Visit note: university soft-robotics group, teaching tank

The group teaches dielectric elastomer actuators and wants a soft swimming robot shaped like a manta ray, driven by a muscle of that kind. It should swim in front of students, not twitch on a bench. We would build it to order, one customer at a time, about five a year in all. They can pay about €1,500 each, with no tooling charge.

What they have:
- A tank of tap water at room temperature, with an earthed metal plate in it.
- An amplifier giving a square wave of 0 to 5 kV at 1 to 5 Hz, with 5 ms edges. It trips at 1 mA and is shared between tanks, so the robot itself may draw 0.05 W on average at most.
- A slack high-voltage tether over the tank, ending in a wire that we join to.
- An overhead camera that follows dark points of 1.5 mm or more on a pale ground.

What they need:
- It swims forward at 15 mm/s or more. Straight runs are enough; nobody asked for steering.
- The fins beat visibly: at least 12 mm of travel at the tips, at about two beats a second.
- It stays at the surface by itself, running or not, with its tracking points dry. The first and last points are at least 100 mm apart, so that the camera can read the heading.
- It fits flat in their lifting tray, 180 mm across the fins by 150 mm nose to tail, and weighs no more than 6 g in air.
- Each fin's leading edge bears a water load of 0.05 N.

Safety: students put their hands in the tank once the supply is off. Nothing live may be bare. Wiring in the water must be rated for at least one and a half times the working voltage, and we prove every robot under water at 6.25 kV before it ships.

---

## What 5 kV and 0.05 W allow

The supply fixes the muscle. A dielectric elastomer is a soft capacitor, and a square wave costs C·V²·f. At 5 kV and 5 Hz, 0.05 W allows 0.4 nF. That buys about 1,000 mm² of electrode between two films of 0.13 mm, so force is scarce and everything that moves must be light and free of friction.

The other loads are small: 0.05 N of water on each leading edge, and the muscle's own pull, which never stops.

## One muscle across the back

A muscle for each fin would allow steering. Nobody asks for it, and two muscles of useful size would draw about 0.1 W. I use one, stretched across the body. It pulls the two sides together, the body arches and both fins hang down. Voltage squeezes the films, they spread, and a springy backing lifts the fins.

The muscle goes under the backing. On top, it would pull the fins up, out of the water.

One black electrode lies between two membranes, and the earthed water outside is the other electrode. A second wired electrode would need its own lead, and would stiffen the muscle.

## Film thickness and stretch

The membranes are silicone, 0.13 mm thick as stretched. At 5 kV the field is 5000/130 = 38 V/µm, and 48 in the proof test, for a grade that bears 60. A 0.10 mm film would see 62.5 in the proof.

They are stretched 1.22 times both ways. With a shear modulus of 0.11 MPa the tension is 0.11 × (1.22² − 1/1.22⁴) = 0.114 MPa. The electrostatic pressure is 0.037 MPa, so voltage takes off about a third, or two fifths at the rest arch of 26°, and the film stays taut.

The electrode is 24 x 42 mm of carbon-filled silicone gel, 0.03 mm thick. It comes to 0.39 nF with its feed track.

## A hinge that is also the spring

The voltage changes the torque at each fin by only 0.6 to 0.9 N mm. Pivots would spend some of that on friction and still need a spring. A sheet of oriented polyester, 0.125 mm thick, does both jobs. It bends along two lines, 3 mm each side of the centre. With an estimated plate factor of 9.7 its rate is 9.7 × 4000 × 0.125³/12 = 6.3 N mm/rad on each side.

The muscle hangs free in a 26 x 44 mm window in the backing and spans the arch as a chord. Its moment balances the spring at 26° with no voltage and at 15° with 5 kV. The tip is 78 mm from the hinge line, so it travels 78 × (sin 26° − sin 15°) = 14 mm. A 0.10 mm backing would halve the spring. The body would then sink to about 38°, where the muscle has lost two thirds of its tension.

## Stiff edges, soft fins

To push water aft, the front of a fin must lead and the rest lag. A spar swept 33° leads, and a 0.1 mm silicone film trails behind it.

The span is 162 mm. Fins out to the 180 mm limit would raise the inertia of wing and water by roughly 1.4 times and slow the beat by about 15%.

Frame and spars are phenolic cloth laminate. Carbon laminate is stiffer, but dearer. Under 0.05 N spread along it, a spar 6 x 0.8 mm bends by 0.05 × 74.5³/(8 × 7000 × 0.256) = 1.4 mm, which is small beside the stroke. Aluminium of the same sizes would add 2 g and break the 6 g limit.

The frame is two C-shaped halves, 0.4 mm thick, with 8 mm between their end bars so that no stiff bar crosses the hinge lines. Beside the window the arched muscle pulls each rail down with about 0.4 N. A single thickness would bow by 1.8 mm over 44 mm. A second strip glued on top cuts that to 0.2 mm.

## Floating and being seen

Without floats the robot weighs about 0.9 g in water. Two strips of rigid closed-cell foam, 8 mm high, can lift about 2 g, so they ride with some 4 mm dry. They lie on the centre line, between the hinge lines. Each sits on an epoxy bead only 2 mm wide, which leaves 3 mm of backing free to bend on each side. Tongues of the backing carry the beads beyond the body.

Each float has two dark red blind holes, 2 mm across. The outermost are 128 mm apart.

## Getting 5 kV in, and keeping it in

In earthed water the lead's whole voltage lies across its wall. I buy silicone high-voltage wire to UL AWM style 3239, rated 10 kV DC, 1.3 mm across with a 0.5 mm wall. The mean field is 10 kV/mm, with 23 at the thin core. Silicone bends easily, which matters because the lead beats with the right fin.

A track of the electrode's gel runs back to a pad under the backing, where nothing stretches. Conductive silicone joins the lead to the pad through a 1.6 mm port. Sealant covers the joint by 0.8 mm, and a ridge of it ties the lead down as far as the rear edge. The sealant and the silicone adhesives are neutral-curing, since acetic ones would corrode the lead's bared end.

## Flat sheets, two dowels

Five a year pays for no mould, so every made piece is cut flat. Films and foam are laser-cut and laminate is routed. The spars also need a rebate at the root, and the floats are drilled for their marks. The left frame half and fin film are the right ones turned over.

Stretched films must not relax, so they are cut on tacky carriers and laid from them. All carriers and templates share two 3 mm dowels.

Frame halves, doublers and floats are glued on the backing first. The stack is turned over for the spars, then the muscle, which is laminated aside, then the fin films. Contact and sealant are poured last. Everything stays taped flat until cured.

There is nothing to service. A punctured muscle means a new robot.

## Check against the visit note

- **Tray:** met. Flat, it measures 162 x 135 mm, against 180 x 150.
- **Mass:** met by estimate, about 5 g against 6: laminate 2.0, silicone 2.0, polyester 0.4, the rest floats, glue and lead.
- **Draw:** met at two beats a second, with 0.39 nF × (5 kV)² × 2 Hz = 0.02 W for the robot without the tether. At 5 Hz it is 0.049 W, and films 3% too thin would break the limit, so that is to be tested on each robot; one that fails must be built anew with a shorter electrode.
- **Trip:** met for one robot. 0.39 nF × 5 kV/5 ms = 0.4 mA, under the 1 mA.
- **Tip travel:** 14 mm with the voltage held, where 12 is asked; at two beats a second the water's damping has still to be worked out, and the travel tested. Over the stroke the net stiffness is about 3 N mm/rad without voltage and nearly 5 with it. With an estimated 30 to 40 kg mm² of wing and water, resonance lies between 1.4 and 2 Hz. At 5 Hz the stroke will be shorter.
- **Speed:** to be tested against the 15 mm/s asked. I expect 20 to 40 mm/s, but thrust and drag are still to be worked out.
- **Floating and tracking:** met by calculation at rest, with 4 mm dry and points 2 mm across and 128 mm apart, for 1.5 and 100 asked. Whether the points stay dry while the body bobs with the beat, and while the tether's slack weighs on its right side, is to be tested.
- **Water load:** the laminate meets it. With 0.05 N at the tip, the spar's root sees 15 MPa, and a frame stub 37 MPa if it took the load's whole 3.9 N mm alone, or 64 with the resting muscle's 2.9 N mm added. Cloth laminate bears about 100 in bending. The backing folds under such a load; that it springs back unharmed, and that the glued laps hold, is to be tested.
- **Wiring:** met, at twice the working voltage for one and a half asked. That rating is for DC, so the wet proof of each robot is what settles it. Nothing live is bare once the tether joint is potted. With the supply off the muscle still holds 5 mJ, so the amplifier has to bleed it before hands go in; whether theirs does is to be asked of the group.
- **Price:** not costed; parts, hours and templates have to be added up against the €1,500 before we quote. Laminate instead of carbon, one muscle and flat cutting without moulds serve it.

Some weak spots stay open. The spars are thin at the root: a wing held fast reaches 300 MPa with 1 N at its tip, so a knock breaks it. Either the group agrees to lift the robot only on its tray, which we have yet to ask, or the root must be thickened. A backing 10% stiffer or softer moves the arch by about 3°, so the stretch is trimmed for each batch. The backing's strain, estimated at 1.2% at the stubs' corners, needs an endurance test, also for creep, which would deepen the arch.

design.py (build123d, millimetres) builds the pieces and their assembly, and ends with product, the parts list, where each made piece names the folder of its shop programs. Its other words: bodies: what moves as one, the first standing still; joins: how the copies of a body hold; joints: a tree, each at 0 in the pose drawn; flexible: thin and springy; couples: gears, screws, belts and cables; followers: pushed along until they touch; cables: drawn only; order: each copy with the way it comes from, and how far; show: about six seconds of the product at work; stands: false if it is held, hung or bolted down; in_place: wound, tied or threaded where it sits; limbs: a latch, tab or flap that bends as part of its piece; yearly: how many are made in a year; spec: the ratings, loads, sizes and flows of such a product; drives: what moves each axis; balances: it walks, flies, swims or balances.

FILE: design.py
"""Manta ray robot: one dielectric elastomer muscle arches the body and flaps two silicone fins.

x points to the right fin, y to the nose, z up. It is drawn laid out flat, as it is glued up.
Set free in the water, the stretched muscle draws it into an arch, and voltage lets the arch out again.
"""
import math

from build123d import *


# Frame: two C-shaped halves with a gap in each end bar
BODY_LENGTH = 90
BODY_WIDTH = 39
RAIL_WIDTH = 6.5
BAR_WIDTH = 4
BAR_GAP = 8
CORNER_R = 1
SMALL_R = 0.5
DOUBLER_LENGTH = 44
WINDOW_LENGTH = 44  # in the backing, round the electrode
WINDOW_R = 2
PLAY = 0.4  # round pieces that lie side by side in one layer

# Fins
SWEEP = 33
SPAR_WIDTH = 6
SPAR_SETBACK = 1  # from the frame's front corner to the leading edge
SPAR_LAP = 4.5  # the rebated root under the rail
TIP_X = 82  # where the leading and the trailing edge cross
TRAIL_SETBACK = 2  # from the frame's rear corner to the trailing edge
FIN_LAP = 3  # glued under the body

# Muscle and its feed
ELECTRODE_LENGTH = 42
ELECTRODE_WIDTH = 24
ELECTRODE_SETBACK = 23  # from the front of the frame
LEAD_X = 10
LEAD_CORE_D = 0.3  # 30 AWG, 7 strands of tinned copper
LEAD_WALL = 0.5  # silicone high-voltage wire to UL AWM style 3239, rated 10 kV DC
LEAD_D = LEAD_CORE_D + 2 * LEAD_WALL
LEAD_CURL = [(11, -53, -75), (18.5, -59.5, 0), (28, -56, 25), (34, -55, 5)]  # x, y and heading of the free end
TRACK_WIDTH = 1.2  # of the electrode, back to its pad
PAD_D = 2.6
WELL_PLAY = 0.2  # between electrode and border, what the lay-up dowels hold
PORT_D = 1.6
PORT_SETBACK = 4.5  # behind the electrode: pad and contact lie under the backing, where nothing stretches
CONTACT_D = 2.4
CONTACT_HEIGHT = LEAD_D + 0.3
SEAL_LENGTH = 12
SEAL_WIDTH = 7  # 2.3 of bonded rim round the contact
SEAL_HEIGHT = CONTACT_HEIGHT + 0.8  # the cover on the contact bears over twice the voltage
ANCHOR_LENGTH = 11.5
ANCHOR_WIDTH = 3.5
ANCHOR_HEIGHT = LEAD_D + 0.6

# Floats
NOSE_LENGTH = 29
NOSE_ROOT_WIDTH = 5
NOSE_TIP_WIDTH = 3.5
NOSE_LAP = 7
NOSE_MARK_INSET = 4
TAIL_LENGTH = 34
TAIL_WIDTH = 4.5
TAIL_LAP = 11
TAIL_MARK_INSET = 3
MARK_D = 2
MARK_DEPTH = 2
DRILL_POINT = 118
TONGUE_WIDTH = 3  # of the backing, under each float
BED_WIDTH = 2  # narrow, so that 3 of the backing bend freely on each side of it
BED_LENGTH = 26
BED_INSET = 0.5  # from the float's root and from the tongue's end

# Sheets
MEMBRANE_T = 0.13  # as stretched
ELECTRODE_T = 0.03  # and the border's
MUSCLE_T = 2 * MEMBRANE_T + ELECTRODE_T
FRAME_T = 0.4
SPAR_T = 0.8
BACKING_T = 0.125
ROOT_T = MUSCLE_T + BACKING_T  # of a spar, under the rail
FIN_T = 0.1
BED_T = 0.2
FLOAT_T = 8  # the two floats can lift about 2 g; the rest weighs 0.9 g in water

# Drive
VOLTS = 5000  # 38 V a micrometre in each membrane, against 69 at which it would collapse
FREQUENCY = 2  # strokes a second, near the wings' resonance in water; up to 5 with a shorter stroke
STRETCH = 1.22  # of membranes and border, along and across; trimmed for each batch, 0.01 more adds 1.5 degrees of arch
SILICONE_G = 0.11  # shear modulus in MPa of an unfilled, degassed dielectric grade that bears 60 V a micrometre or more
GEL_G = 0.03  # shear modulus in MPa of the electrode, which is laid on unstretched
PERMITTIVITY = 2.8 * 8.85e-12  # of silicone, F/m
BACKING_E = 4000  # MPa, biaxially oriented polyester; at the rest arch it is strained 0.9% in the bar gaps, 1.2% at the stubs
FLEXURE_SHAPE = 9.7  # length over span of the backing as a plate: held short at the four stubs, free from rail to rail elsewhere
FLEXURE_RATE = FLEXURE_SHAPE * BACKING_E * BACKING_T**3 / 12  # 6.3 N mm a radian on each side
PULL_LENGTH = 25.5  # of the window's 44; toward its ends the muscle follows the backing's curve and loses its lever

# Lay-up: every carrier and template goes on the same two dowels, on the centre line beyond the floats
PIN_D = 3
PIN_Y = 75

# Places in plan
SIDE_X = BODY_WIDTH / 2
FRONT_Y = BODY_LENGTH / 2
WINDOW_WIDTH = BODY_WIDTH - 2 * RAIL_WIDTH
RAIL_X = SIDE_X - RAIL_WIDTH / 2
FLEXURE_X = 3  # the line that a wing turns about
SLOPE = math.tan(math.radians(SWEEP))
SPAR_Y = FRONT_Y - SPAR_SETBACK
SPAR_CHORD = SPAR_WIDTH / math.cos(math.radians(SWEEP))
FIN_REACH = TIP_X - SIDE_X
FIN_ROOT = BODY_LENGTH - SPAR_SETBACK - TRAIL_SETBACK
ELECTRODE_Y = FRONT_Y - ELECTRODE_SETBACK - ELECTRODE_LENGTH / 2
PORT_Y = ELECTRODE_Y - ELECTRODE_LENGTH / 2 - PORT_SETBACK
ANCHOR_Y = ANCHOR_LENGTH / 2 - FRONT_Y
NOSE_Y = FRONT_Y - NOSE_LAP
TAIL_Y = TAIL_LAP - FRONT_Y
NOSE_BED_Y = NOSE_Y + BED_INSET + BED_LENGTH / 2
TAIL_BED_Y = TAIL_Y - BED_INSET - BED_LENGTH / 2

# Heights of the undersides, from the bench up
LOWER_Z = SEAL_HEIGHT
FIN_Z = LOWER_Z - FIN_T
ELECTRODE_Z = LOWER_Z + MEMBRANE_T
UPPER_Z = ELECTRODE_Z + ELECTRODE_T
BACKING_Z = UPPER_Z + MEMBRANE_T
FRAME_Z = BACKING_Z + BACKING_T
DOUBLER_Z = FRAME_Z + FRAME_T
FLOAT_Z = FRAME_Z + BED_T
FLEXURE_Z = BACKING_Z + BACKING_T / 2
LEAD_DROP = CONTACT_HEIGHT / 2

HANGING = (Align.CENTER, Align.CENTER, Align.MAX)
STANDING = (Align.CENTER, Align.CENTER, Align.MIN)


def make_frame_half():
    """A side rail with its two stubs of end bar. Origin: the middle of the rail's outer edge."""
    depth = SIDE_X - BAR_GAP / 2
    with BuildPart() as part:
        with BuildSketch() as plan:
            Rectangle(depth, BODY_LENGTH, align=(Align.MAX, Align.CENTER))
            with Locations((-RAIL_WIDTH, 0)):
                Rectangle(depth, BODY_LENGTH - 2 * BAR_WIDTH, align=(Align.MAX, Align.CENTER), mode=Mode.SUBTRACT)
            fillet(plan.vertices(), CORNER_R)
        extrude(amount=FRAME_T)
    return part.part


def make_doubler():
    """Stiffens the rail against the muscle's pull, beside the backing's window."""
    with BuildPart() as part:
        with BuildSketch():
            RectangleRounded(RAIL_WIDTH, DOUBLER_LENGTH, SMALL_R)
        extrude(amount=FRAME_T)
    return part.part


def make_right_spar():
    """The leading edge. Its root is rebated to lie under the rail, flush with the muscle, and its shoulder
    stops on the rail's edge. Origin: where its front edge leaves the frame."""
    heel = FIN_REACH * (1 - SPAR_CHORD / FIN_ROOT)  # where its rear edge meets the fin's trailing edge
    with BuildPart() as part:
        with BuildSketch() as plan:
            Polygon((-SPAR_SETBACK / SLOPE, SPAR_SETBACK), (-SPAR_LAP, SPAR_SETBACK), (-SPAR_LAP, SPAR_LAP * SLOPE - SPAR_CHORD),
                    (heel, -heel * SLOPE - SPAR_CHORD), (FIN_REACH, -FIN_REACH * SLOPE), align=None)
            fillet(plan.vertices().sort_by(Axis.X)[-2:], CORNER_R)
            fillet(plan.vertices().group_by(Axis.X)[0], SMALL_R)
        extrude(amount=SPAR_T)
        with Locations((0, 0, ROOT_T)):
            Box(2 * SPAR_LAP, 4 * SPAR_CHORD, SPAR_T, align=(Align.MAX, Align.CENTER, Align.MIN), mode=Mode.SUBTRACT)
    return part.part


def make_left_spar():
    right = make_right_spar()
    with BuildPart() as part:
        mirror(right, about=Plane.YZ)
    return part.part


def make_fin_film():
    """Glued under the spar and the body's edge; the rear edge is free. Origin: as the spar's."""
    with BuildPart() as part:
        with BuildSketch() as plan:
            Polygon((0, 0), (-FIN_LAP, 0), (-FIN_LAP, -FIN_ROOT), (0, -FIN_ROOT), (FIN_REACH, -FIN_REACH * SLOPE), align=None)
            fillet(plan.vertices().sort_by(Axis.X)[-1], CORNER_R)
            fillet(plan.vertices().group_by(Axis.X)[0], CORNER_R)
        extrude(amount=FIN_T)
    return part.part


def body_outline():
    """The frame's outline, its front corners notched to clear the spars' roots."""
    notch_x = SIDE_X - SPAR_LAP - PLAY
    shoulder_y = SPAR_Y - SPAR_CHORD - PLAY / math.cos(math.radians(SWEEP))
    right = [(SIDE_X, -FRONT_Y), (SIDE_X, shoulder_y), (notch_x, shoulder_y + (SIDE_X - notch_x) * SLOPE), (notch_x, FRONT_Y)]
    with BuildSketch() as plan:
        Polygon(*right, *[(-x, y) for x, y in reversed(right)], align=None)
        fillet(plan.vertices(), CORNER_R)
    return plan.sketch


def make_backing():
    """Flexure and return spring of oriented polyester. It bridges the frame halves ahead of the electrode and behind it,
    carries the muscle everywhere but in its window, and runs out under each float as a tongue."""
    outline = body_outline()
    with BuildPart() as part:
        with BuildSketch() as plan:
            add(outline)
            with Locations((0, NOSE_BED_Y), (0, TAIL_BED_Y)):
                RectangleRounded(TONGUE_WIDTH, BED_LENGTH + 2 * BED_INSET, CORNER_R)
            fillet([v for v in plan.vertices() if abs(v.X) < TONGUE_WIDTH and math.isclose(abs(v.Y), FRONT_Y)], CORNER_R)
            with Locations((0, ELECTRODE_Y)):
                RectangleRounded(WINDOW_WIDTH, WINDOW_LENGTH, WINDOW_R, mode=Mode.SUBTRACT)
        extrude(amount=BACKING_T)
    return part.part


def make_upper_membrane():
    """Dielectric between the electrode and the water above."""
    outline = body_outline()
    with BuildPart() as part:
        extrude(outline, amount=MEMBRANE_T)
    return part.part


def make_lower_membrane():
    """Dielectric between the electrode and the water below, with the port for the contact."""
    outline = body_outline()
    with BuildPart() as part:
        extrude(outline, amount=MEMBRANE_T)
        with Locations((LEAD_X, PORT_Y)):
            Hole(PORT_D / 2)
    return part.part


def live_area(play=0):
    # The electrode's field, and a track of the same gel from its rear right corner to the pad over the port
    with BuildSketch() as plan:
        with Locations((0, ELECTRODE_Y)):
            RectangleRounded(ELECTRODE_WIDTH + 2 * play, ELECTRODE_LENGTH + 2 * play, CORNER_R + play)
        with Locations((LEAD_X, PORT_Y)):
            Rectangle(TRACK_WIDTH + 2 * play, 2 * PORT_SETBACK, align=(Align.CENTER, Align.MIN))
            Circle(PAD_D / 2 + play)
    return plan.sketch


def make_border():
    # Bonds the membranes together round the electrode; its adhesive fills the play
    outline, well = body_outline(), live_area(WELL_PLAY)
    with BuildPart() as part:
        extrude(outline, amount=ELECTRODE_T)
        extrude(well, amount=ELECTRODE_T, mode=Mode.SUBTRACT)
    return part.part


def make_electrode():
    """The live electrode: a thin coat of carbon black in silicone gel, which stays soft and tacky and wets both membranes."""
    area = live_area()
    with BuildPart() as part:
        extrude(area, amount=ELECTRODE_T)
    return part.part


def lead_room(length):
    """What the lead takes up in a bead that is cast round it, from the bead's origin aft."""
    with BuildPart() as room:
        with BuildSketch(Plane.XZ):
            with Locations((0, -LEAD_DROP)):
                Circle(LEAD_D / 2)
        extrude(amount=length)
    return room.part


def make_contact():
    # A drop of silver-filled silicone, which stays soft: it fills the port up to the electrode's pad and is cast round the lead's bare end
    lead = lead_room(CONTACT_D)
    with BuildPart() as part:
        Cylinder(CONTACT_D / 2, CONTACT_HEIGHT, align=HANGING)
        Cylinder(PORT_D / 2, MEMBRANE_T, align=STANDING)
        add(lead, mode=Mode.SUBTRACT)
    return part.part


def make_lead_seal():
    # A bead of sealant, cast over the contact and all round the lead's silicone jacket, which is degreased so that it bonds
    lead = lead_room(SEAL_LENGTH)
    with BuildPart() as part:
        with BuildSketch():
            with Locations((0, (SEAL_WIDTH - SEAL_LENGTH) / 2)):
                SlotOverall(SEAL_LENGTH, SEAL_WIDTH, rotation=90)
        extrude(amount=-SEAL_HEIGHT)
        fillet(part.edges().group_by(Axis.Z)[0], CORNER_R)
        Cylinder(CONTACT_D / 2, CONTACT_HEIGHT, align=HANGING, mode=Mode.SUBTRACT)
        add(lead, mode=Mode.SUBTRACT)
    return part.part


def make_lead_anchor():
    """A ridge of sealant along the lead, out to the rear edge: it leads the tether's pull into the backing and the rear bar."""
    lead = lead_room(2 * ANCHOR_LENGTH)
    with BuildPart() as part:
        with BuildSketch():
            SlotOverall(ANCHOR_LENGTH, ANCHOR_WIDTH, rotation=90)
        extrude(amount=-ANCHOR_HEIGHT)
        fillet(part.edges().group_by(Axis.Z)[0], CORNER_R)
        with Locations((0, ANCHOR_LENGTH)):
            add(lead, mode=Mode.SUBTRACT)
    return part.part


def make_float_bed():
    # A bead of epoxy on the centre line, along a float's lap and the backing's tongue
    with BuildPart() as part:
        with BuildSketch():
            RectangleRounded(BED_WIDTH, BED_LENGTH, SMALL_R)
        extrude(amount=BED_T)
    return part.part


def mark_hole():
    """A blind hole with the drill's point, down from z = 0."""
    point = MARK_D / 2 / math.tan(math.radians(DRILL_POINT / 2))
    with BuildPart() as hole:
        with BuildSketch(Plane.XZ):
            Polygon((0, 0), (0, -MARK_DEPTH - point), (MARK_D / 2, -MARK_DEPTH), (MARK_D / 2, 0), align=None)
        revolve(axis=Axis.Z)
    return hole.part


NOSE_MARKS = [(0, NOSE_MARK_INSET, FLOAT_T), (0, NOSE_LENGTH - NOSE_MARK_INSET, FLOAT_T)]
TAIL_MARKS = [(0, -TAIL_MARK_INSET, FLOAT_T), (0, TAIL_MARK_INSET - TAIL_LENGTH, FLOAT_T)]


def make_nose_float():
    """Tapered float of rigid foam with two marks. Origin: the middle of its root."""
    right = [(NOSE_ROOT_WIDTH / 2, 0), (NOSE_TIP_WIDTH / 2, NOSE_LENGTH)]
    mark = mark_hole()
    with BuildPart() as part:
        with BuildSketch() as plan:
            Polygon(*right, *[(-x, y) for x, y in reversed(right)], align=None)
            fillet(plan.vertices(), CORNER_R)
        extrude(amount=FLOAT_T)
        with Locations(*NOSE_MARKS):
            add(mark, mode=Mode.SUBTRACT)
    return part.part


def make_tail_float():
    """Straight float of rigid foam with two marks. Origin: the middle of its root."""
    mark = mark_hole()
    with BuildPart() as part:
        with BuildSketch():
            RectangleRounded(TAIL_WIDTH, TAIL_LENGTH, CORNER_R, align=(Align.CENTER, Align.MAX))
        extrude(amount=FLOAT_T)
        with Locations(*TAIL_MARKS):
            add(mark, mode=Mode.SUBTRACT)
    return part.part


def turned_over(z, thickness):
    """A flat left piece is the right one turned over about the centre line."""
    return Location((0, 0, z + thickness), (0, 180, 0))


if __name__ == "__main__":
    frame_half, doubler, fin_film, float_bed = make_frame_half(), make_doubler(), make_fin_film(), make_float_bed()
    assembly = Compound(children=[
        Location((0, 0, BACKING_Z)) * make_backing(),  # Backing-1
        Location((SIDE_X, 0, FRAME_Z)) * frame_half,  # Frame half-1
        turned_over(FRAME_Z, FRAME_T) * Location((SIDE_X, 0, 0)) * frame_half,  # Frame half-2
        Location((RAIL_X, 0, DOUBLER_Z)) * doubler,  # Doubler-1
        Location((-RAIL_X, 0, DOUBLER_Z)) * doubler,  # Doubler-2
        Location((SIDE_X, SPAR_Y, LOWER_Z)) * make_right_spar(),  # Right spar-1
        Location((-SIDE_X, SPAR_Y, LOWER_Z)) * make_left_spar(),  # Left spar-1
        Location((SIDE_X, SPAR_Y, FIN_Z)) * fin_film,  # Fin film-1
        turned_over(FIN_Z, FIN_T) * Location((SIDE_X, SPAR_Y, 0)) * fin_film,  # Fin film-2
        Location((0, 0, UPPER_Z)) * make_upper_membrane(),  # Upper membrane-1
        Location((0, 0, ELECTRODE_Z)) * make_border(),  # Border-1
        Location((0, 0, ELECTRODE_Z)) * make_electrode(),  # Electrode-1
        Location((0, 0, LOWER_Z)) * make_lower_membrane(),  # Lower membrane-1
        Location((LEAD_X, PORT_Y, LOWER_Z)) * make_contact(),  # Contact-1
        Location((LEAD_X, PORT_Y, LOWER_Z)) * make_lead_seal(),  # Lead seal-1
        Location((LEAD_X, ANCHOR_Y, LOWER_Z)) * make_lead_anchor(),  # Lead anchor-1
        Location((0, NOSE_BED_Y, FRAME_Z)) * float_bed,  # Float bed-1
        Location((0, TAIL_BED_Y, FRAME_Z)) * float_bed,  # Float bed-2
        Location((0, NOSE_Y, FLOAT_Z)) * make_nose_float(),  # Nose float-1
        Location((0, TAIL_Y, FLOAT_Z)) * make_tail_float(),  # Tail float-1
    ])


def stress(across):
    """MPa across a membrane that is stretched so far across, and held at STRETCH along."""
    return SILICONE_G * (across**2 - 1 / (across * STRETCH) ** 2)


def muscle_moment(arch, volts):
    """N mm with which the muscle draws each fin down: as a chord across the window, and as a skin under the backing."""
    sin, cos = math.sin(math.radians(arch)), math.cos(math.radians(arch))
    arm, depth = WINDOW_WIDTH / 2 - FLEXURE_X, FLEXURE_Z - LOWER_Z - MUSCLE_T / 2
    shortened = (FLEXURE_X + arm * cos - depth * sin) / (WINDOW_WIDTH / 2)
    live_share = ELECTRODE_WIDTH * ELECTRODE_LENGTH / (WINDOW_WIDTH * WINDOW_LENGTH)
    pressure = live_share * PERMITTIVITY * (volts * shortened / MEMBRANE_T) ** 2  # MPa
    gel = live_share * GEL_G * (shortened**2 - 1 / shortened**2)  # MPa
    chord = ((stress(STRETCH * shortened) - pressure) * 2 * MEMBRANE_T + gel * ELECTRODE_T) * PULL_LENGTH / shortened
    skin = stress(STRETCH) * MUSCLE_T * (BODY_LENGTH - WINDOW_LENGTH)
    return chord * (arm * sin + depth * cos) + skin * depth


def fin_angle(volts):
    """Whole degrees below flat at which the backing balances the muscle."""
    return min(range(1, 45), key=lambda arch: abs(muscle_moment(arch, volts) - FLEXURE_RATE * math.radians(arch)))


def drive_torque(arch):
    """N m that switching the voltage gives at each fin."""
    return round((muscle_moment(arch, 0) - muscle_moment(arch, VOLTS)) / 1000, 4)


def bending_side(name, sheet, z, way, carries=()):
    """What lies of a sheet beyond one flexure line: it turns about that line, fin tip down."""
    x0, x1 = sorted((way * FLEXURE_X, way * BODY_WIDTH))
    return {"name": name, "of": sheet, "box": [[x0, -BODY_LENGTH, -1], [x1, BODY_LENGTH, 1]],
            "at": [way * FLEXURE_X, 0, FLEXURE_Z - z], "axis": [0, way, 0], "range": [0, REST_ARCH], "with": list(carries)}


REST_ARCH, DRIVEN_ARCH = fin_angle(0), fin_angle(VOLTS)  # 26 and 15
CARBON = "phenolic laminate"
SIDES = [("right", 1, 1), ("left", -1, 2)]  # name, way along x, number of its copies
SPARS = {1: "Right spar-1", 2: "Left spar-1"}
BEADS = ["Lead seal-1", "Lead anchor-1"]
WATER_LOAD = 0.05  # N on each spar
UP, DOWN, AFT = [0, 0, 1], [0, 0, -1], [0, -1, 0]
LIFT = 10

product = {
    "name": "Manta ray robot with a dielectric elastomer muscle",
    "yearly": 5,
    "pieces": {
        "Backing": {"folder": "backing", "material": "PET", "finish": "clear", "flexible": True},  # biaxially oriented film
        "Frame half": {"folder": "frame_half", "material": CARBON, "finish": "#343942 plastic"},
        "Doubler": {"folder": "doubler", "material": CARBON, "finish": "#1e2020 plastic"},
        "Right spar": {"folder": "right_spar", "material": CARBON, "finish": "#121414 plastic"},
        "Left spar": {"folder": "left_spar", "material": CARBON, "finish": "#121414 plastic"},
        "Fin film": {"folder": "fin_film", "material": "silicone", "finish": "clear"},
        "Upper membrane": {"folder": "upper_membrane", "material": "silicone", "finish": "clear"},
        "Border": {"folder": "border", "material": "silicone", "finish": "clear"},
        "Electrode": {"folder": "electrode", "material": "silicone", "finish": "#2a2b20 plastic"},  # gel filled with carbon black, so that it conducts
        "Lower membrane": {"folder": "lower_membrane", "material": "silicone", "finish": "clear"},
        "Nose float": {"folder": "nose_float", "material": "foam", "finish": "#f0c4cc plastic", "inside": "#8c2038 plastic"},
        "Tail float": {"folder": "tail_float", "material": "foam", "finish": "#f0c4cc plastic", "inside": "#8c2038 plastic"},
        "Float bed": {"bought": "waterproof epoxy resin, one bead", "material": "resin", "finish": "clear", "grams": 0.012},
        "Contact": {"bought": "conductive silver-filled RTV silicone adhesive, neutral-curing (alkoxy), one drop", "material": "silicone", "finish": "silver", "grams": 0.015},
        "Lead seal": {"bought": "RTV silicone sealant, neutral-curing (alkoxy), one bead", "material": "silicone", "finish": "clear", "grams": 0.16},
        "Lead anchor": {"bought": "RTV silicone sealant, neutral-curing (alkoxy), one ridge", "material": "silicone", "finish": "clear", "grams": 0.055},
    },
    "bodies": {"keel": ["Backing-1", "Nose float-1", "Tail float-1"]},
    "joins": [
        # Epoxy; the polyester is primed for it
        *[[f"Frame half-{n}", "Backing-1", "glue"] for n in (1, 2)],
        *[[f"Doubler-{n}", f"Frame half-{n}", "glue"] for n in (1, 2)],
        *[[SPARS[n], f"Frame half-{n}", "glue"] for n in (1, 2)],
        *[[f"Float bed-{n}", "Backing-1", "glue"] for n in (1, 2)],
        ["Nose float-1", "Float bed-1", "glue"],
        ["Tail float-1", "Float bed-2", "glue"],
        # The contact's own adhesive is the conducting bond; the gel holds by its own tack
        ["Contact-1", "Electrode-1", "glue"],
        ["Electrode-1", "Upper membrane-1", "glue"],
        ["Lower membrane-1", "Electrode-1", "glue"],
        # Neutral-curing (alkoxy) RTV silicone adhesive; polyester and laminate are primed for it. None goes on the electrode or its pad.
        ["Upper membrane-1", "Backing-1", "glue"],
        *[[f"Fin film-{n}", SPARS[n], "glue"] for n in (1, 2)],
        *[[f"Fin film-{n}", "Lower membrane-1", "glue"] for n in (1, 2)],
        ["Border-1", "Upper membrane-1", "glue"],
        ["Lower membrane-1", "Border-1", "glue"],
        ["Lead seal-1", "Lower membrane-1", "glue"],
        ["Lead anchor-1", "Lower membrane-1", "glue"],
    ],
    # It has no pivot: its axes are the two flexures of the backing, each of which carries a wing.
    "joints": [],
    "limbs": [limb for side, way, n in SIDES for limb in (
        bending_side(f"{side} fin", "Backing-1", BACKING_Z, way, [f"Frame half-{n}", f"Doubler-{n}", SPARS[n], f"Fin film-{n}"]),
        bending_side(f"{side} upper membrane", "Upper membrane-1", UPPER_Z, way),
        bending_side(f"{side} border", "Border-1", ELECTRODE_Z, way),
        bending_side(f"{side} electrode", "Electrode-1", ELECTRODE_Z, way, ["Contact-1"] if side == "right" else []),
        bending_side(f"{side} lower membrane", "Lower membrane-1", LOWER_Z, way, BEADS if side == "right" else []),
    )],
    "followers": [{"joint": f"{side} {layer}", "between": [f"{side} {layer}", beside], "toward": toward} for side, _, _ in SIDES for layer, beside, toward in (
        ("upper membrane", f"{side} fin", -1),
        ("electrode", f"{side} upper membrane", -1),
        ("lower membrane", f"{side} electrode", -1),
        ("border", f"{side} lower membrane", 1),
    )],
    # There are no gears: one muscle pulls on both rails with the same force, so both fins beat alike
    "couples": [{"follows": "left fin", "drive": "right fin", "ratio": 1, "between": ["Frame half-2", "Frame half-1"]}],
    # The whole muscle is the drive, between both frame halves, and gives this torque at each fin
    "drives": [{"joint": "right fin", "by": ["Upper membrane-1", "Frame half-1"], "rated": drive_torque(DRIVEN_ARCH),
                "peak": drive_torque(REST_ARCH), "speed": round(math.pi * FREQUENCY * (REST_ARCH - DRIVEN_ARCH))}],
    "balances": True,
    "stands": False,  # nothing holds it from outside: at work it hangs in the water under its own two floats
    # Supply: one rail, from a high-voltage amplifier on the bench: square wave of 0 to 5 kV at 1 to 5 Hz, with edges of 5 ms
    # (0.4 mA) and a trip at 1 mA. Each robot is proved under water at 1.25 times the voltage, under which its muscle stays taut.
    # Muscle, 0.39 nF, 5 mJ stored and 0.05 W at most: amplifier, tether, red lead, contact, pad, track, electrode.
    # The tether belongs to the bench: 1.5 m of the lead's wire, hung slack over the tank from a shrouded, keyed high-voltage plug.
    # The lead's end is soldered to it and potted in a silicone sleeve, 20 long with a wall of 1, so that the joint may lie
    # in the water, where it weighs under 0.1 g. The robot is unplugged at the amplifier; nothing live is bare
    # Return: the water on both membranes, an earthed plate in the tank, amplifier. The wet frame is earthed by the water.
    # Stop: the stop button and the tank lid's switch cut the rail, a bleed resistor empties the muscle, and the fins go to their rest arch.
    # The robot carries no board, sensor, encoder or brake.
    "cables": [{"d": LEAD_D, "finish": "#8c2030 plastic", "through": [
        ["keel", [LEAD_X, PORT_Y, LOWER_Z - LEAD_DROP], AFT],
        ["keel", [LEAD_X, -FRONT_Y, LOWER_Z - LEAD_DROP], AFT],
        *[["keel", [x, y, LEAD_D / 2], [math.cos(math.radians(a)), math.sin(math.radians(a)), 0]] for x, y, a in LEAD_CURL],
    ]}],
    # Two dowels locate the lay-up. Each film of the body is cut on a tacky carrier plate that keeps its stretch, and is laid from it;
    # templates set the frame halves, doublers, floats and spars; the fin films go flush with the spars' front edges.
    # All that goes on top is glued and cured first. The stack is then turned over and lies flat in the templates, taped down
    # at the spars, until the last bead has cured; only then can the muscle draw its arch.
    "order": [
        {"put": ["Backing-1"]},
        {"put": ["Frame half-1", "Frame half-2"], "from": UP, "travel": LIFT},
        {"put": ["Doubler-1", "Doubler-2"], "from": UP, "travel": LIFT},
        {"put": ["Float bed-1", "Float bed-2"], "in_place": "poured"},
        {"put": ["Nose float-1", "Tail float-1"], "from": UP, "travel": LIFT},
        {"put": list(SPARS.values()), "from": DOWN, "travel": LIFT},
        # The lower membrane is rolled on from the nose, so that the air leaves by its port, and the muscle is degassed before it cures.
        {"group": "muscle", "steps": [
            {"put": ["Upper membrane-1"]},
            {"put": ["Border-1"], "from": DOWN, "travel": LIFT},
            {"put": ["Electrode-1"], "from": DOWN, "travel": LIFT},
            {"put": ["Lower membrane-1"], "from": DOWN, "travel": LIFT},
        ]},
        {"put": ["@muscle"], "from": DOWN, "travel": LIFT},
        {"put": ["Fin film-1", "Fin film-2"], "from": DOWN, "travel": LIFT},
        {"put": ["Contact-1"], "in_place": "poured"},
        {"put": BEADS, "in_place": "poured"},
    ],
    "show": [
        {"move": {"right fin": REST_ARCH}, "seconds": 1},
        *[{"move": {"right fin": arch}, "seconds": 1 / (2 * FREQUENCY)} for arch in (DRIVEN_ARCH, REST_ARCH) * 8],
        {"move": {"right fin": 0}, "seconds": 1},
    ],
    "spec": {
        "grams": 5,
        "size": [162, 135, None],
        "volts": VOLTS,
        "watts": 0.05,
        "loads": [{"on": spar, "newtons": WATER_LOAD, "way": UP} for spar in SPARS.values()],
    },
}
